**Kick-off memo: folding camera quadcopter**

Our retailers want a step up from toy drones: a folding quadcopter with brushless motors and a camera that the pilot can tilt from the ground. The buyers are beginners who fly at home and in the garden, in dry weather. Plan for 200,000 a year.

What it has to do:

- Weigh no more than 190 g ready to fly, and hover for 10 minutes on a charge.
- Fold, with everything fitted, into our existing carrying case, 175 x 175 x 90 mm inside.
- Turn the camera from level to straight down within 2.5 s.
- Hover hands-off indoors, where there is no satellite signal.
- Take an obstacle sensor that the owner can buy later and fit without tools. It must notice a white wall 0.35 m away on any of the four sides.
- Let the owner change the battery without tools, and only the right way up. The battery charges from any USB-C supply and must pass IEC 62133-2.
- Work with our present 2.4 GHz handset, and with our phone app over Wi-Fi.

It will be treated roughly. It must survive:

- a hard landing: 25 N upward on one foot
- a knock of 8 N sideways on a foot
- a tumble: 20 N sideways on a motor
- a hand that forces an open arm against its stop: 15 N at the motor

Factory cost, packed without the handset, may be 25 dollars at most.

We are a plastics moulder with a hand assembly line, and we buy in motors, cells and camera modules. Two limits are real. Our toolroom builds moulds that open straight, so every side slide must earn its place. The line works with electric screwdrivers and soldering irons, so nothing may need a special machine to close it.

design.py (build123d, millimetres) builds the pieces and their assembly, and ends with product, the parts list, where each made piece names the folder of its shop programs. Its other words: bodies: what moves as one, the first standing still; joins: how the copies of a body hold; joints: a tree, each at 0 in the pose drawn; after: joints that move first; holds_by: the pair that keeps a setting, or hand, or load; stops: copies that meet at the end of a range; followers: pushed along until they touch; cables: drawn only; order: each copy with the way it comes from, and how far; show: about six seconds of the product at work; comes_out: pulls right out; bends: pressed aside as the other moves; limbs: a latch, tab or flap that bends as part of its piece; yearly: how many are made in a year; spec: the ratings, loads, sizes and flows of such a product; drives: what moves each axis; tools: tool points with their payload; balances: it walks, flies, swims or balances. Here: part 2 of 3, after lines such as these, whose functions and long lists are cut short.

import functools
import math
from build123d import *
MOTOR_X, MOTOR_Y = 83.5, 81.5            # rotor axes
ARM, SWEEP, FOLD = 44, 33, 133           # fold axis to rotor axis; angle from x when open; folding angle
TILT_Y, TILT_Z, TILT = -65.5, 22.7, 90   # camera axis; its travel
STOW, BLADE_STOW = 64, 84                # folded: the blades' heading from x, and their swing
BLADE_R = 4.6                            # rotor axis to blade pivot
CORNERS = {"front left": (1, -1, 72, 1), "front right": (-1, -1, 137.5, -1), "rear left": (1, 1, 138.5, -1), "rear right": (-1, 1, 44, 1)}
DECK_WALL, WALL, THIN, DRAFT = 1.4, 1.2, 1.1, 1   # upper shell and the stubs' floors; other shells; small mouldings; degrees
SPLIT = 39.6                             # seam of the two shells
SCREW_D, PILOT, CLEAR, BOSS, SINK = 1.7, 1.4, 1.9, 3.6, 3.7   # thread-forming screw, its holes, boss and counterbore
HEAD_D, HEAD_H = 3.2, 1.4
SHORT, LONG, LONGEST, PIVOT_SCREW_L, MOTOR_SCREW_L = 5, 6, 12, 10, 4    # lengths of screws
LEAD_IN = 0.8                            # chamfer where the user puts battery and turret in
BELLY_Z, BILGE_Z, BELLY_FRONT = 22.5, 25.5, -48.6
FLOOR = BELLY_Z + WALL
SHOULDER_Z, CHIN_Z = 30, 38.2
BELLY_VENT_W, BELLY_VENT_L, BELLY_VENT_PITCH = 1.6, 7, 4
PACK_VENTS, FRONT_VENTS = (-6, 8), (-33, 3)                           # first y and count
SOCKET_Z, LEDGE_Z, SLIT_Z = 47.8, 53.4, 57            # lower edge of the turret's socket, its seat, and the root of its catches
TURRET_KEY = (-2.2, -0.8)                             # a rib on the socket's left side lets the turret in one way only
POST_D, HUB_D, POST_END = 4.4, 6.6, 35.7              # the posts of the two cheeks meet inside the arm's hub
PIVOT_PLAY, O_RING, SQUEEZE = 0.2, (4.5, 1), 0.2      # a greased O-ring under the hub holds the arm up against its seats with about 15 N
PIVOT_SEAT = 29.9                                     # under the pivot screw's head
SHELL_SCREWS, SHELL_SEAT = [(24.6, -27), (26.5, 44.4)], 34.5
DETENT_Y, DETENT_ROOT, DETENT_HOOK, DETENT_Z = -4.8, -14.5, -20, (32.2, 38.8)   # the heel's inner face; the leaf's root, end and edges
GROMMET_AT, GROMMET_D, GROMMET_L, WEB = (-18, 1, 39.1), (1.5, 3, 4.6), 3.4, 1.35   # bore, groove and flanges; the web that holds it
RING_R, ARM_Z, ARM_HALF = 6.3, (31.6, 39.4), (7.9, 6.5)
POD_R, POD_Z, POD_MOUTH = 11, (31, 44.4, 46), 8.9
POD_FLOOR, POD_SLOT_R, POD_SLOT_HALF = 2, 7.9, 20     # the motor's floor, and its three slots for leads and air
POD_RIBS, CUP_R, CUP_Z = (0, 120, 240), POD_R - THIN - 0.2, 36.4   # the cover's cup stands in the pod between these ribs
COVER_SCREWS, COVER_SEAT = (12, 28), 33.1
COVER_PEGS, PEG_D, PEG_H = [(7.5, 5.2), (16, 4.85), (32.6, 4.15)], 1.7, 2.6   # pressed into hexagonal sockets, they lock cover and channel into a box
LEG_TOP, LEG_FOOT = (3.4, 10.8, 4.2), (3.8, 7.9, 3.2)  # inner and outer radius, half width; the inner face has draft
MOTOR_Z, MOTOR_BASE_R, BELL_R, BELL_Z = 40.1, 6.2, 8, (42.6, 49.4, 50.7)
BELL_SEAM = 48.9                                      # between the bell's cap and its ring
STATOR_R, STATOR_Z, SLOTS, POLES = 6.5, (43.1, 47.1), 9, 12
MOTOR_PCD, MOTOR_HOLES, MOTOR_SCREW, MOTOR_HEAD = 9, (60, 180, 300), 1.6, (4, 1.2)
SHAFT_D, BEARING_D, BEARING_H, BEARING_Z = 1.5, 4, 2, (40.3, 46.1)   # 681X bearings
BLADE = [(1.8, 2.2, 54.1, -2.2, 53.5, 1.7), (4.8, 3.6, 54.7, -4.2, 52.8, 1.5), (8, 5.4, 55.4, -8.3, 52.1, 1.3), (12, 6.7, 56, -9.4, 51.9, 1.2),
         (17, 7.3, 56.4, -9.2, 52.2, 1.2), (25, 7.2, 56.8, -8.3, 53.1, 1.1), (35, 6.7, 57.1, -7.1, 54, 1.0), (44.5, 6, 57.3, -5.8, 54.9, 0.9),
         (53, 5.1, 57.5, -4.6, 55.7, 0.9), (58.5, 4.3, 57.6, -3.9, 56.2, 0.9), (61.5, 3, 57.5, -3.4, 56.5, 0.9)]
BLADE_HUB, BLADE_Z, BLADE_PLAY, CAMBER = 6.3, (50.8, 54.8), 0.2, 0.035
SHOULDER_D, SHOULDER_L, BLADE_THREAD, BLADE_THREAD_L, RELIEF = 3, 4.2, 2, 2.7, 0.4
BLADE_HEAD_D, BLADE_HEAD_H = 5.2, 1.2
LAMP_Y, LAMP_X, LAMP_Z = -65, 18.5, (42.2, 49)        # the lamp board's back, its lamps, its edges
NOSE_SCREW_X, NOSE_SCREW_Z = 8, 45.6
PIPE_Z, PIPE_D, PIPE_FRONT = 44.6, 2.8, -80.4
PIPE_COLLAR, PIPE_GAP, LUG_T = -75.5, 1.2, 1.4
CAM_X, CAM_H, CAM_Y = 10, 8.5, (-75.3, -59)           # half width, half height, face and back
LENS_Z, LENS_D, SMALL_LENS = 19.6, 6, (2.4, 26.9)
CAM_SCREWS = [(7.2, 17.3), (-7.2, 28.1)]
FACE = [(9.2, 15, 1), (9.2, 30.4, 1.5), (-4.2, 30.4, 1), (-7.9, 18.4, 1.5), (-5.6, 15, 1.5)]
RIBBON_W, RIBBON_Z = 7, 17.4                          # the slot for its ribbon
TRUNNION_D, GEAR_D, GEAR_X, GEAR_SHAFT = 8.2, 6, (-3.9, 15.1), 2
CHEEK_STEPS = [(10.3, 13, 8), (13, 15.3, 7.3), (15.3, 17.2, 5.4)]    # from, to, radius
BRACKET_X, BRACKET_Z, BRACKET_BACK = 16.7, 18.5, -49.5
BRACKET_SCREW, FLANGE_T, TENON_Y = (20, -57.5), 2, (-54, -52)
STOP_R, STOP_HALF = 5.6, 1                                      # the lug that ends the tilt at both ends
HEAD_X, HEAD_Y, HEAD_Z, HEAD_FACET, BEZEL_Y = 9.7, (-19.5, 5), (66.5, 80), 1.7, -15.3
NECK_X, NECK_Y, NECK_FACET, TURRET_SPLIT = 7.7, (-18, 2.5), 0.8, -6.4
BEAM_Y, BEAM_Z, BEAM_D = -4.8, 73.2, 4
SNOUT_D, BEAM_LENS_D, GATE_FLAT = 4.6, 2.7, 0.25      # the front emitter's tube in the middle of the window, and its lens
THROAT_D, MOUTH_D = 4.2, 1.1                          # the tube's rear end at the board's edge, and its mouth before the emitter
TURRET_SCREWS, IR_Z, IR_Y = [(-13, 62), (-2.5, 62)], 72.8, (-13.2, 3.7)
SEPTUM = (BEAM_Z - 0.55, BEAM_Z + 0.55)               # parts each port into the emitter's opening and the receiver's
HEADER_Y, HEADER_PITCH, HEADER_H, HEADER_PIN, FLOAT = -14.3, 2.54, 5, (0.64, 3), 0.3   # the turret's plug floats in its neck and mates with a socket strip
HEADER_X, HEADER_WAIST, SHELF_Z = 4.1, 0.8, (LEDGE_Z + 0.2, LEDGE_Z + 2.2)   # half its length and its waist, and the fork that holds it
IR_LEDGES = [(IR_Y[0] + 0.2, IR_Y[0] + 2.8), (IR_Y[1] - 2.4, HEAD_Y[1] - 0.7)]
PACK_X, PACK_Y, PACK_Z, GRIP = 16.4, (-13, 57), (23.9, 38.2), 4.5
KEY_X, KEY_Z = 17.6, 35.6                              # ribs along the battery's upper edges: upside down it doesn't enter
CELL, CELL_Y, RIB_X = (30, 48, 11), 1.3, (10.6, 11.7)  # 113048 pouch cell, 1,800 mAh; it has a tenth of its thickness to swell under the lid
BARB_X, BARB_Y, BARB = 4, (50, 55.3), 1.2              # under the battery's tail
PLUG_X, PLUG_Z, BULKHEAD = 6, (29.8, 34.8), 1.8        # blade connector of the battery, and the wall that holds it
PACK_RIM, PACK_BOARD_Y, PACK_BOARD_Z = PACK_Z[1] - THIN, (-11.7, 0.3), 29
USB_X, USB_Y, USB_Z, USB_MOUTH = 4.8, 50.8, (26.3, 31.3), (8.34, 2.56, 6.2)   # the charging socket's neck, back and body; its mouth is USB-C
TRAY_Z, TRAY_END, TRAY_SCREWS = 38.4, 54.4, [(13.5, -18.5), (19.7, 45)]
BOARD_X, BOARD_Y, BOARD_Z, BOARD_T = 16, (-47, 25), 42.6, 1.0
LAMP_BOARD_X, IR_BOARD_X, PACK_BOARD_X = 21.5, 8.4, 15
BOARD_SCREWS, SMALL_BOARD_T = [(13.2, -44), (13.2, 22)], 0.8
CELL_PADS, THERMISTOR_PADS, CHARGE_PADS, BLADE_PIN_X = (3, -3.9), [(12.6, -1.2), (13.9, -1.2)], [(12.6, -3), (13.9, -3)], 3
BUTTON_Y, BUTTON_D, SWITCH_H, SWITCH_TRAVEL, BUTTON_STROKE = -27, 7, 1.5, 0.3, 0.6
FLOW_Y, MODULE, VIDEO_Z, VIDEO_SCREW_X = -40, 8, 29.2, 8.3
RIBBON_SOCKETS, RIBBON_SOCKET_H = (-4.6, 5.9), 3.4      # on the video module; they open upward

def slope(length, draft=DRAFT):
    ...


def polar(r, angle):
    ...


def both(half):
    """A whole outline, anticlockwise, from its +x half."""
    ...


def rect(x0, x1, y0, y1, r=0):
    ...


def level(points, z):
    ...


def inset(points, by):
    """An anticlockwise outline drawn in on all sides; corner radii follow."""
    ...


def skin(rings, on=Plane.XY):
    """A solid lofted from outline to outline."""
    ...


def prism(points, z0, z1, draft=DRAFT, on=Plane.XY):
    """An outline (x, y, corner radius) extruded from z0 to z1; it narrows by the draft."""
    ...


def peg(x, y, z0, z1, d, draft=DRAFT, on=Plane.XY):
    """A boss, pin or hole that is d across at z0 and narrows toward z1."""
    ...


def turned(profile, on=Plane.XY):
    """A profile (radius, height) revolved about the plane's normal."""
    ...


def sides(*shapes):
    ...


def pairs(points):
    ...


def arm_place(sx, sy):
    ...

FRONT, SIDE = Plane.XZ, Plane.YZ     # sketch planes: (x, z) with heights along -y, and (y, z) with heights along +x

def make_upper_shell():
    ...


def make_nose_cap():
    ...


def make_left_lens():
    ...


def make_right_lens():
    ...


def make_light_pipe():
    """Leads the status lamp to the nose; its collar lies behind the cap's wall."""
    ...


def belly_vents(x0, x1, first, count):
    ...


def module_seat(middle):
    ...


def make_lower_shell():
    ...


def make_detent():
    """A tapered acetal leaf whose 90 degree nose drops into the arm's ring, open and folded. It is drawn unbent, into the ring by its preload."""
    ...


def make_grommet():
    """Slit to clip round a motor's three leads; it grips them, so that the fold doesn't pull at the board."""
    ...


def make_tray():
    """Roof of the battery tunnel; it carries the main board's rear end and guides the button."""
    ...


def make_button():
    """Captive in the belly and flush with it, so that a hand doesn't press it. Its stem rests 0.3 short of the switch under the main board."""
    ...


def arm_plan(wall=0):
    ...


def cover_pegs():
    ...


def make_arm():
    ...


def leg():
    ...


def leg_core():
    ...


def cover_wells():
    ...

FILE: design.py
@functools.cache
def make_arm_cover():
    """Closes the arm from below and carries the leg. Its eye is tight on the hub, and its cup stands in the pod and takes a knock on the foot."""
    top, plan, eye = ARM_Z[0] + THIN, arm_plan(THIN + 0.15), RING_R - THIN - 0.2
    plan = [(ARM - 7, y, 0) for _, y, _ in plan[:2]] + [(x, y, 0.5) for x, y, _ in plan[2:]]
    inner, root = ARM + LEG_TOP[0], COVER_SCREWS[1] + 2.4
    cup = peg(ARM, 0, top, CUP_Z, 2 * CUP_R, 0.6) - peg(ARM, 0, CUP_Z, top, 2 * (CUP_R - THIN), 0.6)
    spine = prism([(root, top, 0), (inner + 0.5, top, 0), (inner + 0.5, CUP_Z, 0), (root + 4.5, CUP_Z, 0), (root, COVER_SEAT + 1, 0)], -1, 1, 0, FRONT)
    stud = turned([(0, 0), (PEG_D / 2, 0), (PEG_D / 2 - 0.025, PEG_H - 0.4), (PEG_D / 2 - 0.3, PEG_H), (0, PEG_H)])
    with BuildPart() as cover:
        add([prism(plan, ARM_Z[0], top, 0), peg(ARM, 0, ARM_Z[0], top, 2 * CUP_R, 0), peg(0, 0, ARM_Z[0], top, 2 * eye, 0), leg()])
        add(peg(0, 0, ARM_Z[0], top, HUB_D - 0.14, 0), mode=Mode.SUBTRACT)
        add([Pos(x, y, top) * stud for x, y in cover_pegs()])
        add([peg(x, 0, top - 0.1, COVER_SEAT + THIN, SINK + 2) for x in COVER_SCREWS])
        # the cup's two halves, a cross wall over the leg and a spine to the screw
        add([cup & prism(rect(ARM - 3.5, ARM + POD_R, y0, y1), top, CUP_Z, 0.6) for y0, y1 in ((0.85, POD_R), (-POD_R, -0.85))])
        add([prism(rect(inner - 0.15, inner + 1.05, -8.2, 8.2), top, CUP_Z, 0.6), spine & prism(rect(0, ARM + POD_R, -0.65, 0.65), top, CUP_Z, 0.6)])
        add(leg_core(), mode=Mode.SUBTRACT)
        add(cover_wells() + [peg(x, 0, ARM_Z[0], COVER_SEAT + 2, CLEAR, 0) for x in COVER_SCREWS], mode=Mode.SUBTRACT)
        with BuildSketch(Plane.XY.offset(ARM_Z[0])):   # cooling slots under the motor
            with Locations((ARM - 1.5, 4), (ARM - 1.5, -4)), GridLocations(1, 2.8, 1, 2):
                SlotOverall(6.5, 1.4)
        extrude(amount=THIN, mode=Mode.SUBTRACT)
    return cover.part


def make_motor_stator():
    """Base, bearing tube and the nine-toothed stack."""
    with BuildPart() as stator:
        add(turned([(BEARING_D / 2, MOTOR_Z), (MOTOR_BASE_R, MOTOR_Z), (MOTOR_BASE_R, MOTOR_Z + 2.2), (2.5, MOTOR_Z + 2.2), (2.5, BEARING_Z[1] + BEARING_H),
                    (BEARING_D / 2, BEARING_Z[1] + BEARING_H),
                    (BEARING_D / 2, BEARING_Z[1]), (1.6, BEARING_Z[1]), (1.6, BEARING_Z[0] + BEARING_H), (BEARING_D / 2, BEARING_Z[0] + BEARING_H)]))
        with BuildSketch(Plane.XY.offset(STATOR_Z[0])):
            Circle(STATOR_R)
            Circle(STATOR_R - 0.6, mode=Mode.SUBTRACT)
            with PolarLocations(STATOR_R - 0.3, SLOTS, 180 / SLOTS):
                Rectangle(1.4, 0.9, mode=Mode.SUBTRACT)
            with PolarLocations(4.3, SLOTS):
                Rectangle(3.6, 1.1)
            Circle(3)
            Circle(2.5, mode=Mode.SUBTRACT)
        extrude(amount=STATOR_Z[1] - STATOR_Z[0])
        add([peg(*polar(MOTOR_PCD / 2, a), MOTOR_Z, MOTOR_Z + 2.2, MOTOR_SCREW, 0) for a in MOTOR_HOLES], mode=Mode.SUBTRACT)
    return stator.part


def make_motor_winding():
    """Nine coils and the ring of their connections."""
    height, middle = STATOR_Z[1] - STATOR_Z[0], sum(STATOR_Z) / 2
    with BuildPart() as coil:
        with BuildSketch(SIDE.offset(3.4)):
            with Locations((0, middle)):
                RectangleRounded(2.3, height + 1.3, 0.8)
                Rectangle(1.1, height, mode=Mode.SUBTRACT)
        extrude(amount=2.3)
    with BuildPart() as winding:
        with PolarLocations(0, SLOTS):
            add(coil.part)
        add(turned([(3.1, STATOR_Z[0] - 0.7), (3.9, STATOR_Z[0] - 0.7), (3.9, STATOR_Z[0] - 0.2), (3.1, STATOR_Z[0] - 0.2)]))
    return winding.part


def make_motor_bell():
    """Bell with four spokes, shaft and clip."""
    low, under, top = BELL_Z
    r, upper = SHAFT_D / 2, BEARING_Z[1] + BEARING_H
    with BuildPart() as bell:
        add(turned([(0, top), (BELL_R - 0.4, top), (BELL_R, top - 0.4), (BELL_R, BELL_SEAM + 0.15), (BELL_R - 0.15, BELL_SEAM), (BELL_R, BELL_SEAM - 0.15),
                    (BELL_R, low), (BELL_R - 0.5, low), (BELL_R - 0.5, under), (1.6, under), (1.1, upper), (r, upper),
                    (r, BEARING_Z[0]), (1.15, BEARING_Z[0]), (1.15, BEARING_Z[0] - 0.3), (r, BEARING_Z[0] - 0.3), (r, BEARING_Z[0] - 0.7),
                    (0, BEARING_Z[0] - 0.7)]))
        with BuildSketch(Plane.XY.offset(under)) as windows:
            Circle(BELL_R - 0.9)
            Rectangle(2 * BELL_R, 2.8, mode=Mode.SUBTRACT)
            Rectangle(3.4, 2 * BELL_R, mode=Mode.SUBTRACT)
            with Locations((BLADE_R, 0), (-BLADE_R, 0)):
                Circle(2, mode=Mode.SUBTRACT)
            with Locations(*((0, s * y) for y in (4.2, 6.1) for s in (1, -1))):
                Circle(0.55)
        extrude(amount=top - under, mode=Mode.SUBTRACT)
        add(sides(peg(BLADE_R, 0, under + 0.1, top - BLADE_THREAD_L - 0.1, 3.6, 0)))
        add(sides(peg(BLADE_R, 0, top, top - BLADE_THREAD_L - 0.1, BLADE_THREAD, 0), peg(BLADE_R, 0, top, top - RELIEF, BLADE_THREAD + 0.15, 0)),
            mode=Mode.SUBTRACT)
    return bell.part


def make_motor_magnets():
    """Twelve poles, bonded into the bell."""
    with BuildPart() as ring:
        with BuildSketch(Plane.XY.offset(STATOR_Z[0])):
            Circle(BELL_R - 0.5)
            Circle(STATOR_R + 0.2, mode=Mode.SUBTRACT)
            with PolarLocations(STATOR_R + 0.3, POLES):
                Rectangle(1, 0.5, mode=Mode.SUBTRACT)
        extrude(amount=STATOR_Z[1] - STATOR_Z[0])
    return ring.part


def make_motor_bearing():
    with BuildPart() as bearing:
        add(turned([(SHAFT_D / 2 + 0.015, 0), (BEARING_D / 2, 0), (BEARING_D / 2, BEARING_H), (SHAFT_D / 2 + 0.015, BEARING_H)]))
    return bearing.part


def aerofoil(x, ly, lz, ty, tz, thick):
    """A cambered section with blunt edges, which a mould can fill."""
    lead, trail = Vector(x, ly, lz), Vector(x, ty, tz)
    camber, edge = CAMBER * (ly - ty), 0.3 * thick
    line = lambda side: [lead + (trail - lead) * f + Vector(0, 0, camber * 4 * f * (1 - f) + side * max(thick / 2 * full, edge / 1.2))
                         for f, full in ((0, 0.55), (0.12, 0.85), (0.35, 1), (0.7, 0.82), (1, 0.5))]
    top, bottom = line(1), line(-1)
    return Wire([Edge.make_spline(top, parameters=[0, 0.12, 0.35, 0.7, 1]), Edge.make_line(top[-1], bottom[-1]),
                 Edge.make_spline(bottom[::-1], parameters=[0, 0.3, 0.65, 0.88, 1]), Edge.make_line(bottom[0], top[0])])


@functools.cache
def make_ccw_blade():
    """For the rotors that turn anticlockwise from above."""
    with BuildPart() as blade:
        add(Solid.make_loft([aerofoil(*row) for row in BLADE]))
        add(peg(0, 0, *BLADE_Z, BLADE_HUB, 0.6))
        add(peg(0, 0, BLADE_Z[0] - 0.5, BLADE_Z[1] + 0.5, SHOULDER_D + BLADE_PLAY, 0), mode=Mode.SUBTRACT)
        add(peg(0, 0, BLADE_Z[1], BLADE_Z[1] + 2, BLADE_HUB - 0.3, 0), mode=Mode.SUBTRACT)
    return blade.part


def make_cw_blade():
    with BuildPart() as blade:
        add(make_ccw_blade())
        mirror(about=Plane.XZ, mode=Mode.REPLACE)
    return blade.part


def blade_screw_profile(shank):
    r, s = BLADE_HEAD_D / 2, SHOULDER_D / 2
    top = SHOULDER_L + BLADE_HEAD_H
    return [(0, -BLADE_THREAD_L), (shank / 2 - 0.2, -BLADE_THREAD_L), (shank / 2, -BLADE_THREAD_L + 0.2), (shank / 2, 0), (s, 0), (s, SHOULDER_L),
            (r, SHOULDER_L), (r, top - 0.5), (r - 0.2, top - 0.15), (r - 0.6, top), (0, top)]


RECESS, RECESS_DEPTH = [(a * x - b * y, b * x + a * y) for a, b in ((1, 0), (0, 1), (-1, 0), (0, -1)) for x, y in ((1.5, -0.3), (1.5, 0.3), (0.4, 0.4))], 0.8


def make_blade_screw():
    """M2 shoulder screw with a cross recess; the shoulder seats on the bell and leaves the blade free."""
    with BuildPart() as screw:
        add(turned(blade_screw_profile(BLADE_THREAD)))
        with BuildSketch(Plane.XY.offset(SHOULDER_L + BLADE_HEAD_H)):
            Polygon(*RECESS, align=None)
        extrude(amount=-RECESS_DEPTH, mode=Mode.SUBTRACT)
    return screw.part


# ======================================================================== camera
def camera_plan(wall=0):
    z0, z1 = TILT_Z - CAM_H, TILT_Z + CAM_H
    return inset([(CAM_X, z0, 1), (CAM_X, z1, 1.2), (-CAM_X, z1, 1.2), (-CAM_X, z0 + 3.6, 2), (-CAM_X + 3, z0, 2)], wall)


def camera_half(end, edge, wall=0):
    """The housing from the tilt axis to its face or its back."""
    way, plan = math.copysign(1, end - TILT_Y), camera_plan(wall)
    start, last = TILT_Y - way * bool(wall), end - way * wall
    drawn = inset(plan, slope(end - TILT_Y))
    return skin([level(plan, -start), level(drawn, -last + way * edge), level(inset(drawn, edge), -last)], FRONT)


def camera_bores():
    """The eyes for the cheeks' trunnions, the quadrant in which the stop lug runs, and the flatted seat of the gear motor's shaft."""
    eyes, r = sides(peg(TILT_Y, TILT_Z, CAM_X - 2, CAM_X + 1, TRUNNION_D + 0.15, 0, SIDE)), STOP_R + 0.3
    quadrant = [(TILT_Y + y, TILT_Z + z, k) for y, z, k in ((STOP_HALF, -STOP_HALF, 0), (STOP_HALF, r, 0), (-r, r, r - 0.2), (-r, -STOP_HALF, 0))]
    return eyes + [prism(quadrant, CAM_X - 1.5, CAM_X + 1, 0, SIDE), peg(TILT_Y, TILT_Z, GEAR_X[0] - 0.3, CAM_X, GEAR_D + 0.6, 0, SIDE), gear_shaft(0.02)]


def gear_shaft(play=0):
    return peg(TILT_Y, TILT_Z, GEAR_X[0] - 4 - play * 10, GEAR_X[0], GEAR_SHAFT + play, 0,
               SIDE) - prism(rect(-12, GEAR_X[0] - 0.8, TILT_Y + 0.5 + play / 2, TILT_Y + 2), 10, 30, 0)


def drive_rib():
    return rect(GEAR_X[0] - 3.4, GEAR_X[0] - 1.6, TILT_Z - CAM_H + 1, TILT_Z + CAM_H - 0.6)


@functools.cache
def make_camera_front():
    inner = -CAM_Y[0] - THIN
    seat = module_seat(LENS_Z)
    with BuildPart() as front:
        add(camera_half(CAM_Y[0], 0.5))
        add(camera_half(CAM_Y[0], 0.2, THIN), mode=Mode.SUBTRACT)
        # drive rib, screw bosses and the module's frame
        add([prism(drive_rib(), -TILT_Y, inner + 0.2, -0.6, FRONT) & camera_half(CAM_Y[0], 0.3, 0.5),
             *(peg(x, z, -TILT_Y, inner + 0.2, BOSS - 0.2, -0.6, FRONT) for x, z in CAM_SCREWS)])
        add(prism(inset(seat, -1.1), inner + 0.2, inner - 2.6, DRAFT, FRONT) & camera_half(CAM_Y[0], 0.3, 0.5) - prism(seat, inner, inner - 3, -DRAFT, FRONT))
        add([peg(x, z, -TILT_Y, inner - 0.3, PILOT, 0.6, FRONT) for x, z in CAM_SCREWS], mode=Mode.SUBTRACT)
        add([*camera_bores(), peg(0, LENS_Z, inner - 0.1, inner + 3, LENS_D + 0.2, 0, FRONT)], mode=Mode.SUBTRACT)
        add(prism(rect(-12, 12, TILT_Y, TILT_Y + 5), 10, 35, 0), mode=Mode.SUBTRACT)
    return front.part


@functools.cache
def make_camera_back():
    inner = -CAM_Y[1] + THIN
    with BuildPart() as back:
        add(camera_half(CAM_Y[1], 0.9))
        add(camera_half(CAM_Y[1], 0.3, THIN), mode=Mode.SUBTRACT)
        add([prism(drive_rib(), -TILT_Y, inner - 0.2, -0.6, FRONT) & camera_half(CAM_Y[1], 0.6, 0.5),
             *(peg(x, z, -TILT_Y, inner - 0.2, BOSS + 0.3, -0.6, FRONT) & camera_half(CAM_Y[1], 0.6, 0.5) for x, z in CAM_SCREWS)])
        add([peg(x, z, -CAM_Y[1] - 1, -TILT_Y + 1, CLEAR, 0, FRONT) for x, z in CAM_SCREWS], mode=Mode.SUBTRACT)
        add([*camera_bores(), prism(rect(-RIBBON_W / 2, RIBBON_W / 2, RIBBON_Z - 0.8, RIBBON_Z + 0.8, 0.5), -CAM_Y[1] - 1, inner + 0.1, 0, FRONT)],
            mode=Mode.SUBTRACT)   # the ribbon's slot
        add(prism(rect(-12, 12, TILT_Y - 5, TILT_Y), 10, 35, 0), mode=Mode.SUBTRACT)
    return back.part


def make_camera_face():
    """Glossy plate with a rim, a bar, and rings round the lens and the dummy lens."""
    back = -CAM_Y[0]
    with BuildPart() as face:
        add(prism(FACE, back, back + 1.3, 2, FRONT))
        add(prism(inset(FACE, 0.9), back + 1, back + 2, -10, FRONT), mode=Mode.SUBTRACT)
        add([prism(rect(-5.6, 8.6, 23.7, 24.3), back + 0.9, back + 1.3, 5, FRONT), peg(0, LENS_Z, back + 0.9, back + 1.5, LENS_D + 1.4, 5, FRONT),
             peg(*SMALL_LENS, back + 0.9, back + 1.5, 4.4, 5, FRONT)])
        add([peg(0, LENS_Z, back - 1, back + 2, LENS_D + 0.2, 0, FRONT), peg(*SMALL_LENS, back + 1, back + 2, 3, -10, FRONT)], mode=Mode.SUBTRACT)
    return face.part

def make_camera_module():
    """An 8 x 8 sensor module: its lens barrel points to +z from the face that it seats on."""
    with BuildPart() as module:
        Box(MODULE, MODULE, VIDEO_Z - FLOOR, align=(Align.CENTER, Align.CENTER, Align.MAX))
        r = LENS_D / 2
        add(turned([(0, 0), (r, 0), (r, 2.1), (r - 0.7, 2.1), (r - 1.3, 1.5), (1.1, 1.5), (0.7, 1.8), (0, 1.9)]))
    return module.part


def make_flow_module():
    with BuildPart() as module:
        Box(MODULE, MODULE, VIDEO_Z - FLOOR, align=(Align.CENTER, Align.CENTER, Align.MAX))
        add(turned([(0, 0), (LENS_D / 2, 0), (LENS_D / 2, 1), (1.6, 1), (1.1, 0.5), (0, 0.7)]))
    return module.part


def make_gear_motor():
    """6 mm coreless motor with a four-stage planetary gearbox."""
    with BuildPart() as case:
        r = GEAR_D / 2
        add(turned([(0, GEAR_X[0]), (r, GEAR_X[0]), (r, 4.4), (r - 0.15, 4.4), (r - 0.15, 4.8), (r, 4.8), (r, GEAR_X[1] - 0.3), (r - 0.3, GEAR_X[1]),
                    (0, GEAR_X[1])], Plane((0, TILT_Y, TILT_Z), z_dir=(1, 0, 0))))
        add(peg(TILT_Y, TILT_Z, GEAR_X[0], GEAR_X[0] + 3, GEAR_SHAFT + 0.05, 0, SIDE), mode=Mode.SUBTRACT)
    return case.part


def make_gear_output():
    with BuildPart() as shaft:
        add([gear_shaft(), peg(TILT_Y, TILT_Z, GEAR_X[0], GEAR_X[0] + 2.95, GEAR_SHAFT, 0, SIDE)])
    return shaft.part


def bracket_plan():
    """The cheek's arm from the side: back from the disc, and up to the chin."""
    return [(TILT_Y, BRACKET_Z, 0), (BRACKET_BACK, BRACKET_Z, 1.5), (BRACKET_BACK, CHIN_Z, 0), (BRACKET_SCREW[1] - 3.4, CHIN_Z, 0),
            (BRACKET_SCREW[1] - 3.4, TILT_Z + 5.5, 0), (TILT_Y, TILT_Z + 4, 0)]


def cheek_room(wall=THIN):
    (inner, first, r), (_, second, r2), _ = CHEEK_STEPS
    axis = Plane((0, TILT_Y, TILT_Z), z_dir=(1, 0, 0))
    disc = turned([(0, inner - 1), (r - wall, inner - 1), (r - wall - 0.05, first - wall), (r2 - wall, first - wall), (r2 - wall - 0.05, second - wall),
                   (0, second - wall)], axis)
    return [disc, prism(inset(bracket_plan(), wall), inner - 1, BRACKET_X - wall, 0.6, SIDE)]


@functools.cache
def plain_cheek():
    """Stepped cheek with the trunnion, its arm, half of the cross beam, and the flange and tenon that hold it under the chin."""
    axis, inner = Plane((0, TILT_Y, TILT_Z), z_dir=(1, 0, 0)), CHEEK_STEPS[0][0]
    steps = [p for x0, x1, r in CHEEK_STEPS for p in ((r, x0), (r - 0.05, x1 - 0.5), (r - 0.5, x1))]
    x, y = BRACKET_SCREW
    with BuildPart() as cheek:
        add([turned([(0, inner), *steps, (0, CHEEK_STEPS[-1][1])], axis), prism(bracket_plan(), inner, BRACKET_X, 0.6, SIDE)])
        add(cheek_room(), mode=Mode.SUBTRACT)
        # cross beam, flange and tenon
        beam = [(BRACKET_BACK - 5, BRACKET_Z, 0), (BRACKET_BACK, BRACKET_Z, 1.5), (BRACKET_BACK, 30, 0), (BRACKET_BACK - 1.6, 30, 0),
                (BRACKET_BACK - 1.6, BRACKET_Z + 1.6, 0.4), (BRACKET_BACK - 5, BRACKET_Z + 1.6, 0)]
        add(prism(inset(beam, 0.1), BRACKET_X - 0.8, 0, 0.6, SIDE))
        add(prism(rect(y - 3.2, y + 3.2, CHIN_Z - FLANGE_T, CHIN_Z - 0.07), BRACKET_X - 0.5, x + 2.6, 0.6, SIDE))
        add(prism([(x - CLEAR / 2, y + CLEAR / 2, 0.9), (x - CLEAR / 2, y - CLEAR / 2, 0.9), (x + 4, y - CLEAR / 2 - 0.1, 0), (x + 4, y + CLEAR / 2 + 0.1, 0)],
                  CHIN_Z - FLANGE_T - 1, CHIN_Z + 1, 0), mode=Mode.SUBTRACT)
        add(prism(rect(*TENON_Y, CHIN_Z - 0.6, SPLIT - 0.1), inner, BRACKET_X - 0.1, 0.6, SIDE))
        # trunnion, which is also the gear motor's socket, with a slot for its leads
        add(turned([(0, CAM_X - 1.7), (TRUNNION_D / 2 - 0.35, CAM_X - 1.7), (TRUNNION_D / 2 - 0.05, CAM_X - 1.4), (TRUNNION_D / 2 + 0.03, BRACKET_X - 0.8),
                    (0, BRACKET_X - 0.8)], axis))
        add(turned([(0, 8), (GEAR_D / 2 + 0.4, 8), (GEAR_D / 2 + 0.1, 8.7), (GEAR_D / 2 + 0.04, GEAR_X[1]), (1.9, GEAR_X[1]), (1.9, GEAR_X[1] + 0.6),
                    (0, GEAR_X[1] + 0.6)], axis), mode=Mode.SUBTRACT)
        add(prism(rect(TILT_Y + 1, TILT_Y + 4.4, TILT_Z - 0.7, TILT_Z + 0.7), 8, GEAR_X[1] + 0.6, 0.6, SIDE), mode=Mode.SUBTRACT)
    return cheek.part


def make_left_cheek():
    """It also has the lug that stops the camera."""
    with BuildPart() as cheek:
        add(plain_cheek())
        add(prism(rect(TILT_Y - STOP_R, TILT_Y - GEAR_D / 2 - 0.6, TILT_Z - STOP_HALF, TILT_Z + STOP_HALF), CHEEK_STEPS[1][1] - 0.7, CAM_X - 1.2, 0.6, SIDE))
    return cheek.part


def make_right_cheek():
    with BuildPart() as cheek:
        add(plain_cheek())
        mirror(about=Plane.YZ, mode=Mode.REPLACE)
    return cheek.part


# ======================================================================== turret
def turret_half(plan, end, wall=0):
    """A drafted block from the turret's seam to its side at x = end, with a facet along its upper and lower edge there."""
    way = math.copysign(1, end)
    with BuildPart() as block:
        add(prism(inset(plan, wall), TURRET_SPLIT - way * bool(wall), end - way * wall, 0.6, SIDE))
        face = block.faces().sort_by(Axis.X)[-1 if way > 0 else 0]
        chamfer(face.edges().filter_by(lambda e: abs(e.tangent_at().Y) > 0.9), HEAD_FACET - wall * (2 - math.sqrt(2)))
    return block.part.solid()


def head_plan():
    return rect(HEAD_Y[0] - 3, HEAD_Y[1], HEAD_Z[0] - 0.1, HEAD_Z[1] + 0.1)


def turret_room(way, wall=THIN):
    neck = [(NECK_Y[1], SOCKET_Z - 5, 0), (NECK_Y[1], HEAD_Z[0] + 4, 0), (BEZEL_Y + 1, HEAD_Z[0] + 4, 0), (BEZEL_Y + 1, HEAD_Z[0] - 0.15, 0),
            (NECK_Y[0], HEAD_Z[0] - 0.15, 0), (NECK_Y[0], SOCKET_Z - 5, 0)]
    return [turret_half(head_plan(), way * HEAD_X, wall), prism(inset(neck, wall), TURRET_SPLIT - way, way * (NECK_X - wall), 0.6, SIDE)]


def bezel_zone(draft=0.6):
    """All ahead of the head's front edge."""
    return prism([(TURRET_SPLIT, BEZEL_Y, 0), (-14, BEZEL_Y + slope(14 + TURRET_SPLIT, draft), 0), (-14, -30, 0), (14, -30, 0),
                  (14, BEZEL_Y + slope(14 - TURRET_SPLIT, draft), 0)], HEAD_Z[0] - 0.15, 90, 0)


def turret_side(way):
    """One side of head and neck, with the catch that holds it in the plinth; a pull of about 10 N lifts it off its 50 degree ramps and out of its socket."""
    middle, inner = sum(NECK_Y) / 2, NECK_X - THIN
    neck = [(NECK_Y[1], LEDGE_Z, 0), (NECK_Y[1], HEAD_Z[0] + 1, 0), (BEZEL_Y + 0.5, HEAD_Z[0] + 1, 0), (BEZEL_Y + 0.5, HEAD_Z[0] - 0.16, 0),
            (NECK_Y[0], HEAD_Z[0] - 0.16, 0), (NECK_Y[0], LEDGE_Z, 0)]
    catch = [(inner, SOCKET_Z - 2.4, 0), (NECK_X - 0.1, SOCKET_Z - 2.4, 0), (NECK_X + 0.8, SOCKET_Z - 0.9, 0), (NECK_X + 0.8, SOCKET_Z - 0.57, 0),
             (NECK_X, SOCKET_Z + 0.1, 0), (NECK_X, LEDGE_Z + 1, 0), (inner, LEDGE_Z + 1, 0)]
    with BuildPart() as side:
        add(turret_half(head_plan(), way * HEAD_X))
        add(bezel_zone(), mode=Mode.SUBTRACT)
        ends = [level(neck, TURRET_SPLIT), level(inset(neck, slope(way * NECK_X - TURRET_SPLIT, 0.6)), way * (NECK_X - NECK_FACET))]
        add(skin([*ends, [(y + NECK_FACET * ((y < BEZEL_Y) - (y > 0)), z, way * NECK_X, 0) for y, z, *_ in ends[1]]], SIDE))
        add(turret_room(way), mode=Mode.SUBTRACT)
        add(prism([(way * x, z, r) for x, z, r in catch][::way], -middle - 3, -middle + 3, 0, FRONT))
        add([prism(rect(middle + s * 3.55 - 0.55, middle + s * 3.55 + 0.55, SOCKET_Z - 3, SLIT_Z, 0.4), way * (inner - 0.1), way * (NECK_X + 1), 0,
                   SIDE) for s in (1, -1)], mode=Mode.SUBTRACT)
        # the infrared board's slot: ledges under its corners, and a lip over its edges that holds the sealant
        wall, lip = way * (HEAD_X - 0.8), IR_Z + SMALL_BOARD_T + 0.15
        corner = HEAD_X - 3.4 if way > 0 else TURRET_SPLIT - 0.2
        add([prism(rect(*ends, IR_Z - 1.25, IR_Z - 0.05), wall, corner, 0.6, SIDE) for ends in IR_LEDGES])
        add([prism(rect(IR_LEDGES[0][0], IR_LEDGES[1][1], lip, lip + 1.3), wall, way * (IR_BOARD_X - 0.7), 0.6, SIDE),
             prism(rect(IR_Y[1] - 0.8, IR_LEDGES[1][1], lip, lip + 1.3), wall, TURRET_SPLIT, 0.6, SIDE)])
        add(port(peg(BEAM_Y, BEAM_Z, way * (IR_BOARD_X - 0.8), way * (HEAD_X + 1), BEAM_D, 0, SIDE)), mode=Mode.SUBTRACT)
    return side.part


def port(bore):
    """The emitter's opening and the receiver's, on either side of the septum."""
    return list((bore - prism(rect(-30, 30, -30, 30), *SEPTUM, 0)).solids())


def rear_port():
    return port(peg(0, BEAM_Z, -IR_Y[1] + 0.9, -HEAD_Y[1] - 12, BEAM_D, -0.6, FRONT))


def plug_slot():
    return HEADER_Y - HEADER_WAIST - FLOAT, HEADER_Y + HEADER_WAIST + FLOAT


@functools.cache
def make_turret_shell():
    with BuildPart() as shell:
        add(turret_side(1))
        # screw bosses, the fork that holds the plug, and the notch for the plinth's key
        add([peg(y, z, TURRET_SPLIT + 1.4, NECK_X - 0.8, BOSS - 0.2, -0.6, SIDE) for y, z in TURRET_SCREWS])
        add([peg(y, z, TURRET_SPLIT + 1.4, NECK_X - 3, PILOT, 0.6, SIDE) for y, z in TURRET_SCREWS], mode=Mode.SUBTRACT)
        shelf = prism(rect(NECK_Y[0] + 0.8, plug_slot()[1] + 1.3, *SHELF_Z), NECK_X - 0.9, -HEADER_X - FLOAT, 0.6, SIDE)
        add(shelf - prism(rect(*plug_slot(), LEDGE_Z - 1, SHELF_Z[1] + 1), HEADER_X + FLOAT, -NECK_X, -0.6, SIDE))
        add([*rear_port(), key_notch()], mode=Mode.SUBTRACT)
    return shell.part


def key_notch():
    return prism(rect(TURRET_KEY[0] - 0.3, TURRET_KEY[1] + 0.3, LEDGE_Z - 1, SLIT_Z, 0.3), NECK_X - THIN - 0.1, NECK_X + 1, 0, SIDE)


def turret_wells():
    return [peg(y, z, -NECK_X - 1, TURRET_SPLIT + 0.3, SINK - 0.1, DRAFT, SIDE) for y, z in TURRET_SCREWS]


@functools.cache
def make_turret_lid():
    with BuildPart() as lid:
        add(turret_side(-1))
        # screw wells, and the finger that shuts the plug into its fork
        add([peg(y, z, -NECK_X + 0.6, TURRET_SPLIT + 1.4, SINK + 1.9, DRAFT, SIDE) for y, z in TURRET_SCREWS])
        add([*turret_wells(), *(peg(y, z, -NECK_X, 0, CLEAR, 0, SIDE) for y, z in TURRET_SCREWS)], mode=Mode.SUBTRACT)
        add(prism(rect(HEADER_Y - HEADER_WAIST, HEADER_Y + HEADER_WAIST, *SHELF_Z), 0.9 - NECK_X, -HEADER_X - FLOAT, 0.6, SIDE))
    return lid.part


def bezel_plan(by=0):
    """The head's section, with its four facets."""
    low, high = HEAD_Z[0] - 0.05, HEAD_Z[1] + 0.05
    return inset(both([(HEAD_X - HEAD_FACET, low, 0.8), (HEAD_X, low + HEAD_FACET, 0.8), (HEAD_X, high - HEAD_FACET, 0.8), (HEAD_X - HEAD_FACET, high, 0.8)]), by)


def window_plan(by):
    return inset(rect(-HEAD_X, HEAD_X, *HEAD_Z, 3.6), by)


def beam_bore():
    """The front emitter stands on the board, above the lens's axis: the tube's bore slants up to it, so that it lights the whole lens."""
    ends = (HEAD_Y[0] + 1.2, BEAM_Z, BEAM_LENS_D - 0.4), (IR_Y[0] - 0.1, SEPTUM[1], MOUTH_D)
    return Solid.make_loft([Wire.make_circle(d / 2, FRONT.shift_origin((0, 0, z)).offset(-y)) for y, z, d in ends], ruled=True)


def make_turret_bezel():
    """The front emitter shines through a tube of its own, and only the receiver looks through the window."""
    back, front, spigot = -BEZEL_Y, -HEAD_Y[0], 0.1 - IR_Y[0]
    with BuildPart() as bezel:
        add(skin([level(bezel_plan(by), y) for by, y in ((0, back), (0.06, front - 1.1), (0.35, front - 0.35), (1, front))], FRONT))
        add(prism(bezel_plan(THIN + 0.12), back + 0.5, spigot, DRAFT, FRONT))   # spigot
        add([prism(window_plan(2.35), spigot - 0.2, front + 1, -0.6, FRONT), prism(window_plan(1.55), front - 1.3, front + 1, 0, FRONT)], mode=Mode.SUBTRACT)
        # a web carries the board's plane on to a bulkhead, which shuts the emitters' room
        add([prism(rect(-7.8, 7.8, *SEPTUM), back, spigot, 0.6, FRONT), prism(rect(-7.8, 7.8, SEPTUM[0], HEAD_Z[1] - 1.8), back, back + THIN, 0.6, FRONT)])
        add([peg(0, BEAM_Z, back, front + 0.1, SNOUT_D + 0.1, 0.6, FRONT), peg(0, BEAM_Z, back, spigot, THROAT_D, 0.6, FRONT)])
        add([peg(0, BEAM_Z, front - 1.2, front + 1, BEAM_LENS_D + 0.05, 0, FRONT), beam_bore()], mode=Mode.SUBTRACT)
    return bezel.part


def make_turret_window():
    """Dark to the eye and clear to infrared."""
    back = -HEAD_Y[0] - 1.3
    with BuildPart() as window:
        add(prism(window_plan(1.65), back, back + 1.05, 0, FRONT))
        add(peg(0, BEAM_Z, back, back + 2, SNOUT_D + 0.3, 0, FRONT), mode=Mode.SUBTRACT)
    return window.part


def make_turret_lens():
    """Gathers the front emitter's light; its rim has a flat for the gate."""
    r = BEAM_LENS_D / 2
    with BuildPart() as lens:
        with BuildSketch(Plane.XZ):
            with BuildLine():
                Polyline((0, 1.5), (0, 0), (r, 0), (r, 1))
                RadiusArc((0, 1.5), (r, 1), 2.1)
            make_face()
        revolve(axis=Axis.Z)
        split(bisect_by=SIDE.offset(r - GATE_FLAT), keep=Keep.BOTTOM)
    return lens.part


def header_pins():
    return [(k * HEADER_PITCH, HEADER_Y) for k in (-1, 0, 1)]


def make_turret_socket():
    """Socket strip of 2.54 mm pitch, with a funnel at each contact."""
    half, top, pin = HEADER_PITCH / 2, BOARD_Z + BOARD_T + HEADER_H, HEADER_PIN[0] / 2
    with BuildPart() as socket:
        add(prism(rect(-3 * half, 3 * half, HEADER_Y - half, HEADER_Y + half), BOARD_Z + BOARD_T, top, 0))
        for x, y in header_pins():
            hole = rect(x - pin, x + pin, y - pin, y + pin)
            add([prism(hole, top - HEADER_PIN[1] - 0.5, top, 0), prism(hole, top - 0.5, top, -45)], mode=Mode.SUBTRACT)
    return socket.part


def make_turret_plug():
    """Three-pin panel plug on leads; its waist lies in the neck's fork."""
    face, pin = BOARD_Z + BOARD_T + HEADER_H + 0.1, HEADER_PIN[0] / 2
    with BuildPart() as plug:
        add([prism(rect(-HEADER_X, HEADER_X, HEADER_Y - half, HEADER_Y + half), z0, z1, 0)
             for half, z0, z1 in ((HEADER_WAIST + 1, face, SHELF_Z[0]), (HEADER_WAIST, *SHELF_Z), (HEADER_WAIST + 1, SHELF_Z[1], SHELF_Z[1] + 1))])
        add([prism(rect(x - pin, x + pin, y - pin, y + pin), face, face - HEADER_PIN[1], 0) for x, y in header_pins()])
    return plug.part


# ======================================================================== battery and boards
def pack_plan(wall=0):
    return inset(rect(-PACK_X, PACK_X, *PACK_Y, 1.5), wall)


def pack_notches():
    return [prism(rect(-PLUG_X - 0.1, PLUG_X + 0.1, PACK_Y[0] - 1, PACK_Y[0] + 1.4), PLUG_Z[0], PACK_Z[1], -0.6),
            prism(rect(-USB_X - 0.1, USB_X + 0.1, PACK_Y[1] - 1.4, PACK_Y[1] + 1), USB_Z[0] + 0.5, PACK_Z[1], -0.6)]


def pack_vents(z):
    """The charger's air, and its lamp's light, pass two vents in the floor, over the belly's, and two in the lid."""
    return [Pos(0, 0, z - BELLY_Z - 0.1) * vent for vent in belly_vents(-BELLY_VENT_L, BELLY_VENT_L, PACK_VENTS[0], 2)]


def grip_slope():
    """The grips fall away behind the battery's tail."""
    return prism([(PACK_Y[1] + 0.2, PACK_RIM + 0.1, 0), (PACK_Y[1] + GRIP + 1, PACK_RIM - 4.5, 0), (PACK_Y[1] + GRIP + 1, PACK_RIM + 0.1, 0)], -20, 20, 0, SIDE)


def make_battery_case():
    """A closed box for the cell; its lower edges are chamfered to find the tunnel."""
    floor, end = PACK_Z[0] + THIN, PACK_Y[1] + GRIP
    with BuildPart() as case:
        add(prism(pack_plan(), PACK_RIM, PACK_Z[0], 0.6))
        chamfer(case.faces().sort_by(Axis.Z)[0].edges(), LEAD_IN)
        # key ribs, ribbed grips for finger and thumb that stand clear of the tail, and the barb
        add(sides(prism(rect(PACK_X - 1, KEY_X, PACK_Y[0] + 1.5, PACK_Y[1] - 1, 0.8), PACK_RIM, KEY_Z, 0.6)))
        add(sides(prism(rect(PACK_X - 1.2, KEY_X - 0.6, PACK_Y[1] - 1.4, end, 0.4), PACK_RIM, PACK_Z[0], 0.6),
                  *(peg(KEY_X - 0.6, end - 0.9 - 2.1 * k, PACK_RIM, PACK_Z[0], 1.4, 0.6) for k in range(3))))
        add(prism([(BARB_Y[0] - 0.4, PACK_Z[0] + 0.1, 0), (BARB_Y[1] - 1, PACK_Z[0] - BARB, 0), (BARB_Y[1], PACK_Z[0] - BARB, 0), (BARB_Y[1], PACK_Z[0] + 0.1, 0)],
                  -BARB_X, BARB_X, 0, SIDE))
        add(prism(pack_plan(THIN), PACK_RIM + 0.1, floor, 0.6), mode=Mode.SUBTRACT)
        # two ribs carry the board and rise behind it to take the plug's push; a wall keeps the charging socket from the cell
        rib = [(PACK_Y[0] + 0.6, floor - 0.1, 0), (CELL_Y, floor - 0.1, 0), (CELL_Y - 0.06, PLUG_Z[0] + 0.4, 0), (PACK_BOARD_Y[1] + 0.1, PLUG_Z[0] + 0.4, 0),
               (PACK_BOARD_Y[1] + 0.05, PACK_BOARD_Z, 0), (PACK_Y[0] + 0.6, PACK_BOARD_Z, 0)]
        add(sides(prism(rib, 0, PACK_X, 0, SIDE) & prism(rect(*RIB_X, PACK_Y[0], PACK_Y[1]), floor - 0.1, PACK_RIM, 0.6)))
        add(prism(rect(0.6 - PACK_X, PACK_X - 0.6, CELL_Y + CELL[1] + 0.2, USB_Y - 0.05), floor - 0.1, PACK_RIM - 2, 0.6))
        add([*pack_notches(), *pack_vents(PACK_Z[0]), grip_slope()], mode=Mode.SUBTRACT)
    return case.part


def make_battery_lid():
    """Its tongues close the notches over the two sockets; two ribs lie before the cell."""
    start = PACK_RIM + 0.1
    with BuildPart() as lid:
        add(prism(pack_plan(), PACK_RIM, PACK_Z[1]))
        chamfer(lid.faces().sort_by(Axis.Z)[-1].edges(), 0.4)
        add(prism(rect(-PLUG_X + 0.05, PLUG_X - 0.05, PACK_Y[0] + 0.05, PACK_Y[0] + THIN), start, PLUG_Z[1] + 0.1, 0.6))
        add(prism(rect(-USB_X + 0.05, USB_X - 0.05, PACK_Y[1] - THIN - 0.1, PACK_Y[1] - 0.05), start, USB_Z[1] - 0.4, 0.6))
        add(sides(prism(rect(PLUG_X, RIB_X[1], CELL_Y - 1.3, CELL_Y - 0.2), start, PACK_RIM - 3)))
        add(prism(rect(-0.55, 0.55, USB_Y + 0.2, PACK_Y[1] - 0.6), start, USB_Z[1] + 0.1, 0.6))
        add(pack_vents(PACK_RIM), mode=Mode.SUBTRACT)
    return lid.part


def make_charging_socket():
    """USB-C socket on two leads; its groove slides onto the case's rear wall."""
    (low, high), (w, h, deep), face = USB_Z, USB_MOUTH, PACK_Y[1] + 0.8
    middle = (low + high) / 2
    with BuildPart() as socket:
        add([prism(rect(-USB_X - 0.8, USB_X + 0.8, y0, y1), low, high, 0) for y0, y1 in ((USB_Y, PACK_Y[1] - THIN - 0.2), (PACK_Y[1] + 0.05, face))])
        add(prism(rect(-USB_X, USB_X, USB_Y, face), low + 0.5, high - 0.5, 0))
        add(prism(rect(-w / 2, w / 2, middle - h / 2, middle + h / 2, 1.2), -face, deep - face, 0, FRONT), mode=Mode.SUBTRACT)
        add(prism(rect(-3.35, 3.35, face - deep, face - 1.7), middle - 0.35, middle + 0.35, 0))
    return socket.part


def make_cell():
    with BuildPart() as cell:
        Box(*CELL, align=(Align.CENTER, Align.MIN, Align.MIN))
        fillet(cell.edges().filter_by(Axis.Y), 2)
    return cell.part


def make_battery_socket():
    """Two-pole blade socket on the battery's board."""
    with BuildPart() as socket:
        add(prism(rect(-PLUG_X, PLUG_X, PACK_Y[0], PACK_Y[0] + 7), *PLUG_Z, 0))
        add(sides(prism(rect(BLADE_PIN_X - 0.3, BLADE_PIN_X + 0.3, PACK_Y[0] - 1, PACK_Y[0] + 5.5), PLUG_Z[0] + 0.9, PLUG_Z[1] - 0.9, 0)), mode=Mode.SUBTRACT)
    return socket.part


def make_battery_plug():
    """Its two blades, in a block whose flange lies before the bulkhead."""
    with BuildPart() as plug:
        add(prism(rect(-PLUG_X, PLUG_X, PACK_Y[0] - 4, PACK_Y[0] - 0.05), *PLUG_Z, 0))
        add(prism(rect(-PLUG_X - 1.5, PLUG_X + 1.5, PACK_Y[0] - 4, PACK_Y[0] - BULKHEAD - 0.05), *PLUG_Z, 0))
        add(sides(prism(rect(BLADE_PIN_X - 0.3, BLADE_PIN_X + 0.3, PACK_Y[0] - 1, PACK_Y[0] + 5), PLUG_Z[0] + 1, PLUG_Z[1] - 1, 0)))
    return plug.part


def board(x, y0, y1, thickness, holes=(), r=1):
    with BuildPart() as bare:
        with BuildSketch():
            with Locations((0, (y0 + y1) / 2)):
                RectangleRounded(2 * x, y1 - y0, r)
            if holes:
                with Locations(*holes):
                    Circle(CLEAR / 2, mode=Mode.SUBTRACT)
        extrude(amount=thickness)
    return bare.part


def make_main_board():
    return board(BOARD_X, *BOARD_Y, BOARD_T, pairs(BOARD_SCREWS), 2)


def make_lamp_board():
    return board(LAMP_BOARD_X, *LAMP_Z, SMALL_BOARD_T, pairs([(NOSE_SCREW_X, NOSE_SCREW_Z)]))


def make_infrared_board():
    return board(IR_BOARD_X, *IR_Y, SMALL_BOARD_T)


def make_battery_board():
    return board(PACK_BOARD_X, *PACK_BOARD_Y, SMALL_BOARD_T)


def make_video_module():
    """Wi-Fi video module: a board with a screening can and two upright ribbon sockets."""
    top = SMALL_BOARD_T + RIBBON_SOCKET_H
    with BuildPart() as module:
        add(board(10.8, -6.5, 7.5, SMALL_BOARD_T, pairs([(VIDEO_SCREW_X, 0)])))
        add([prism(rect(-5.5, 5.5, -2.5, 4), SMALL_BOARD_T, 2.8, 0), *(prism(rect(-4.5, 4.5, y - 1.3, y + 1.3), SMALL_BOARD_T, top, 0) for y in RIBBON_SOCKETS)])
        add([prism(rect(-3.1, 3.1, y - 0.2, y + 0.2), top - 2, top, 0) for y in RIBBON_SOCKETS], mode=Mode.SUBTRACT)
    return module.part


def make_switch():
    """Surface-mount tact switch, 5.2 x 5.2 x 1.5."""
    with BuildPart() as switch:
        Box(5.2, 5.2, SWITCH_H - SWITCH_TRAVEL, align=(Align.CENTER, Align.CENTER, Align.MAX))
        add(turned([(0, -0.25), (1.25, -0.25), (1.25, -0.85), (0.73, -0.85), (0.73, -SWITCH_H), (0, -SWITCH_H)]), mode=Mode.SUBTRACT)
    return switch.part


def make_switch_plunger():
    with BuildPart() as plunger:
        add(turned([(0, -0.25 - SWITCH_TRAVEL), (1.2, -0.25 - SWITCH_TRAVEL), (1.2, -0.85), (0.7, -0.85), (0.7, -SWITCH_H), (0, -SWITCH_H)]))
    return plunger.part


def make_screw(d, length, across=HEAD_D, head=HEAD_H, point=True):
    """Pan-head screw with a cross recess."""
    tip = [(0.15, -length), (d / 2, -length + 0.8 * d)] if point else [(d / 2 - 0.2, -length), (d / 2, -length + 0.2)]
    with BuildPart() as screw:
        add(turned([(0, -length), *tip, (d / 2, 0), (across / 2, 0), (across / 2, head - 0.6), (across / 2 - 0.5, head), (0, head)]))
        with BuildSketch(Plane.XY.offset(head)):
            Rectangle(1.7, 0.4)
            Rectangle(0.4, 1.7)
        extrude(amount=-0.8, mode=Mode.SUBTRACT)
    return screw.part


def make_o_ring():
    with BuildPart() as ring:
        Torus(sum(O_RING) / 2, O_RING[1] / 2)
    return ring.part


# ======================================================================== places
UP, FORWARD, LEFTWARD = Rot(180, 0, 0), Rot(-90, 0, 0), Rot(0, -90, 0)      # the way that a screw is driven, if not down
ARMS = [arm_place(sx, sy) for sx, sy, _, _ in CORNERS.values()]
STATORS = [arm * Pos(ARM, 0) for arm in ARMS]
ROTORS = [Location((sx * MOTOR_X, sy * MOTOR_Y, 0), (0, 0, angle)) for sx, sy, angle, _ in CORNERS.values()]
BLADES = [rotor * Rot(0, 0, half) * Pos(BLADE_R, 0) for rotor in ROTORS for half in (0, 180)]
HANDS = [hand for *_, hand in CORNERS.values() for _ in (0, 1)]      # a rotor that turns anticlockwise sits on an arm that folds anticlockwise
DETENTS = [arm * Pos(0, 0, sum(DETENT_Z) / 2) * Rot(0 if hand > 0 else 180, 0, 0) for arm, hand in zip(ARMS, HANDS[::2])]
GROMMETS = [arm * Pos(GROMMET_AT[0], hand * GROMMET_AT[1], GROMMET_AT[2]) * LEFTWARD for arm, hand in zip(ARMS, HANDS[::2])]

if __name__ == "__main__":
    short, long, longest, pivot_screw = (make_screw(SCREW_D, length) for length in (SHORT, LONG, LONGEST, PIVOT_SCREW_L))
    motor_screw, blade_screw, o_ring = make_screw(MOTOR_SCREW, MOTOR_SCREW_L, *MOTOR_HEAD, False), make_blade_screw(), make_o_ring()
    stator, winding, bearing, bell, magnets = make_motor_stator(), make_motor_winding(), make_motor_bearing(), make_motor_bell(), make_motor_magnets()
    detent, grommet, cw_blade, home = make_detent(), make_grommet(), make_cw_blade(), Location((0, 0, 0))
    assembly = Compound(children=[
        home * make_lower_shell(),  # Lower shell-1
        home * make_upper_shell(),  # Upper shell-1
        home * make_nose_cap(),  # Nose cap-1
        home * make_left_lens(),  # Left headlight lens-1
        home * make_right_lens(),  # Right headlight lens-1
        Location((0, LAMP_Y - SMALL_BOARD_T - PIPE_GAP, PIPE_Z), (90, 0, 0)) * make_light_pipe(),  # Light pipe-1
        Location((0, LAMP_Y, 0), (90, 0, 0)) * make_lamp_board(),  # Lamp board-1
        *[Pos(x, LAMP_Y + LUG_T, NOSE_SCREW_Z) * FORWARD * long for x in (NOSE_SCREW_X, -NOSE_SCREW_X)],  # Nose screw
        home * make_tray(),  # Tray-1
        *[Pos(x, y, TRAY_Z + THIN) * short for x, y in pairs(TRAY_SCREWS)],  # Tray screw
        Location((0, 0, BOARD_Z)) * make_main_board(),  # Main board-1
        *[Pos(x, y, BOARD_Z + BOARD_T) * short for x, y in pairs(BOARD_SCREWS)],  # Board screw
        Location((0, BUTTON_Y, BOARD_Z)) * make_switch(),  # Power switch-1
        Location((0, BUTTON_Y, BOARD_Z)) * make_switch_plunger(),  # Switch plunger-1
        home * make_turret_socket(),  # Turret socket-1
        Location((0, BUTTON_Y, 0)) * make_button(),  # Power button-1
        Location((0, FLOW_Y, FLOOR)) * UP * make_flow_module(),  # Flow camera-1
        Location((0, FLOW_Y, VIDEO_Z)) * make_video_module(),  # Video module-1
        *[Pos(x, FLOW_Y, VIDEO_Z + SMALL_BOARD_T) * short for x in (VIDEO_SCREW_X, -VIDEO_SCREW_X)],  # Video screw
        home * make_battery_plug(),  # Battery plug-1
        *[Pos(x, y, SHELL_SEAT) * UP * long for x, y in pairs(SHELL_SCREWS)],  # Shell screw
        *[arm * Pos(0, 0, PIVOT_SEAT) * UP * pivot_screw for arm in ARMS],  # Pivot screw
        *[arm * Pos(0, 0, ARM_Z[0] - (O_RING[1] - SQUEEZE) / 2) * o_ring for arm in ARMS],  # Pivot ring
        *[place * detent for place in DETENTS],  # Detent
        *[place * grommet for place in GROMMETS],  # Lead grommet
        *[arm * make_arm() for arm in ARMS],  # Arm
        *[arm * make_arm_cover() for arm in ARMS],  # Arm cover
        *[arm * Pos(x, 0, COVER_SEAT) * UP * short for arm in ARMS for x in COVER_SCREWS],  # Cover screw
        *[place * stator for place in STATORS],  # Motor stator
        *[place * winding for place in STATORS],  # Motor winding
        *[place * Pos(0, 0, z) * bearing for place in STATORS for z in BEARING_Z],  # Motor bearing
        *[place * bell for place in ROTORS],  # Motor bell
        *[place * magnets for place in ROTORS],  # Motor magnets
        *[place * Pos(*polar(MOTOR_PCD / 2, a), MOTOR_Z - POD_FLOOR) * UP * motor_screw for place in STATORS for a in MOTOR_HOLES],  # Motor screw
        *[place * make_ccw_blade() for place, hand in zip(BLADES, HANDS) if hand > 0],  # CCW blade
        *[place * cw_blade for place, hand in zip(BLADES, HANDS) if hand < 0],  # CW blade
        *[place * Pos(0, 0, BELL_Z[2]) * blade_screw for place in BLADES],  # Blade screw
        home * make_left_cheek(),  # Left cheek-1
        home * make_right_cheek(),  # Right cheek-1
        *[Pos(x, y, CHIN_Z - FLANGE_T) * UP * long for x, y in pairs([BRACKET_SCREW])],  # Cheek screw
        home * make_gear_motor(),  # Tilt motor-1
        home * make_gear_output(),  # Tilt shaft-1
        home * make_camera_front(),  # Camera front-1
        home * make_camera_back(),  # Camera back-1
        home * make_camera_face(),  # Camera face-1
        Location((0, CAM_Y[0] + THIN, LENS_Z), (90, 0, 0)) * make_camera_module(),  # Camera module-1
        *[Pos(x, CAM_Y[1], z) * FORWARD * longest for x, z in CAM_SCREWS],  # Camera screw
        home * make_turret_shell(),  # Turret shell-1
        home * make_turret_lid(),  # Turret lid-1
        home * make_turret_bezel(),  # Turret bezel-1
        home * make_turret_window(),  # Turret window-1
        Location((0, HEAD_Y[0] + 1.2, BEAM_Z), (90, 0, 0)) * make_turret_lens(),  # Turret lens-1
        home * make_turret_plug(),  # Turret plug-1
        Location((0, 0, IR_Z)) * make_infrared_board(),  # Infrared board-1
        *[Pos(TURRET_SPLIT + 0.3, y, z) * LEFTWARD * long for y, z in TURRET_SCREWS],  # Turret screw
        home * make_battery_case(),  # Battery case-1
        home * make_battery_lid(),  # Battery lid-1
        Location((0, CELL_Y, PACK_Z[0] + THIN)) * make_cell(),  # Cell-1
        Location((0, 0, PACK_BOARD_Z)) * make_battery_board(),  # Battery board-1
        home * make_battery_socket(),  # Battery socket-1
        home * make_charging_socket(),  # Charging socket-1
    ])


def copies(name, count, k=0):
    """The k-th run of count copies of a piece."""
    return [f"{name}-{k * count + n + 1}" for n in range(count)]


def point(place, *xyz):
    return [round(v, 3) for v in (place * Pos(*xyz)).position]


def moulded(folder, material, finish, **more):
    return {"folder": folder, "material": material, "finish": finish, **more}


def tapped(d, pitch, x, y, z0, z1, male=False):
    return {"male": male, "d": d, "pitch": pitch, "from": [x, y, z0], "to": [x, y, z1]}


GREY, DARK, BLACK = "#55575a paint", "#45474a plastic", "#1e1f21 plastic"
MOTOR = "brushless outrunner motor 1304, 5000 KV, 3.7 V 6 A"
TILT_MOTOR = "planetary gear motor 6 mm, 700:1, with slip clutch 0.02 N m, 3.7 V 0.3 W"
SWITCH = "tact switch 5.2 x 5.2 x 1.5, 3.5 N, 12 V 50 mA"
NAMES = list(CORNERS)

BLADE_COPIES = [f"{'CCW' if hand > 0 else 'CW'} blade-{HANDS[:k + 1].count(hand)}" for k, hand in enumerate(HANDS)]
BLADE_JOINTS = [f"{corner} blade {n}" for corner in NAMES for n in (1, 2)]
X, Y, Z, MINUS_X, MINUS_Y, DOWN = [1, 0, 0], [0, 1, 0], [0, 0, 1], [-1, 0, 0], [0, -1, 0], [0, 0, -1]


def put(what, way=None, travel=20):
    return {"put": what if isinstance(what, list) else [what], **({"from": way, "travel": travel} if way else {})}


def motor_copies(k):
    return [f"Motor {part}-{k + 1}" for part in ("stator", "winding", "bell", "magnets")] + copies("Motor bearing", 2, k)


def parked(k):
    """Before an arm is folded, its blades are laid side by side so that they end up along the body."""
    sx, sy, angle, hand = CORNERS[NAMES[k]]
    heading = math.degrees(math.atan2(sy * polar(1, STOW)[1], sx * polar(1, STOW)[0]))
    turn = (heading - hand * FOLD - 90 - angle + 90) % 180 - 90
    first = 1 if abs((angle + turn + 90 + hand * FOLD - heading + 180) % 360 - 180) < 1 else -1
    return {f"{NAMES[k]} rotor": turn, BLADE_JOINTS[2 * k]: first * BLADE_STOW, BLADE_JOINTS[2 * k + 1]: -first * BLADE_STOW}


def way(body, d, *corners, place=Location()):
    """Points and directions of a lead on one body; its corners are bent to 3.4 diameters."""
    at = [(place * Pos(*corner)).position for corner in corners]
    legs = [(b - a).normalized() for a, b in zip(at, at[1:])]
    points = [(at[0], legs[0])]
    for p, u, v in zip(at[1:], legs, legs[1:]):
        half = math.radians(u.get_angle(v)) / 2
        back = max(3.4 * d * math.tan(half), 1.5 * d)
        middle = [(p + (v - u).normalized() * back * math.tan(half / 2), (u + v).normalized())] if half > 0.4 else []
        points += [(p - u * back, u), *middle, (p + v * back, v)]
    points.append((at[-1], legs[-1]))
    kept = [point for point, after in zip(points, points[1:]) if (point[0] - after[0]).length > 0.3] + points[-1:]
    return [[body, [round(v, 3) for v in p], [round(v, 4) for v in u]] for p, u in kept]


def lead(d, colour, *corners, body="frame"):
    return {"d": d, "finish": f"{colour} plastic", "through": way(body, d, *corners)}
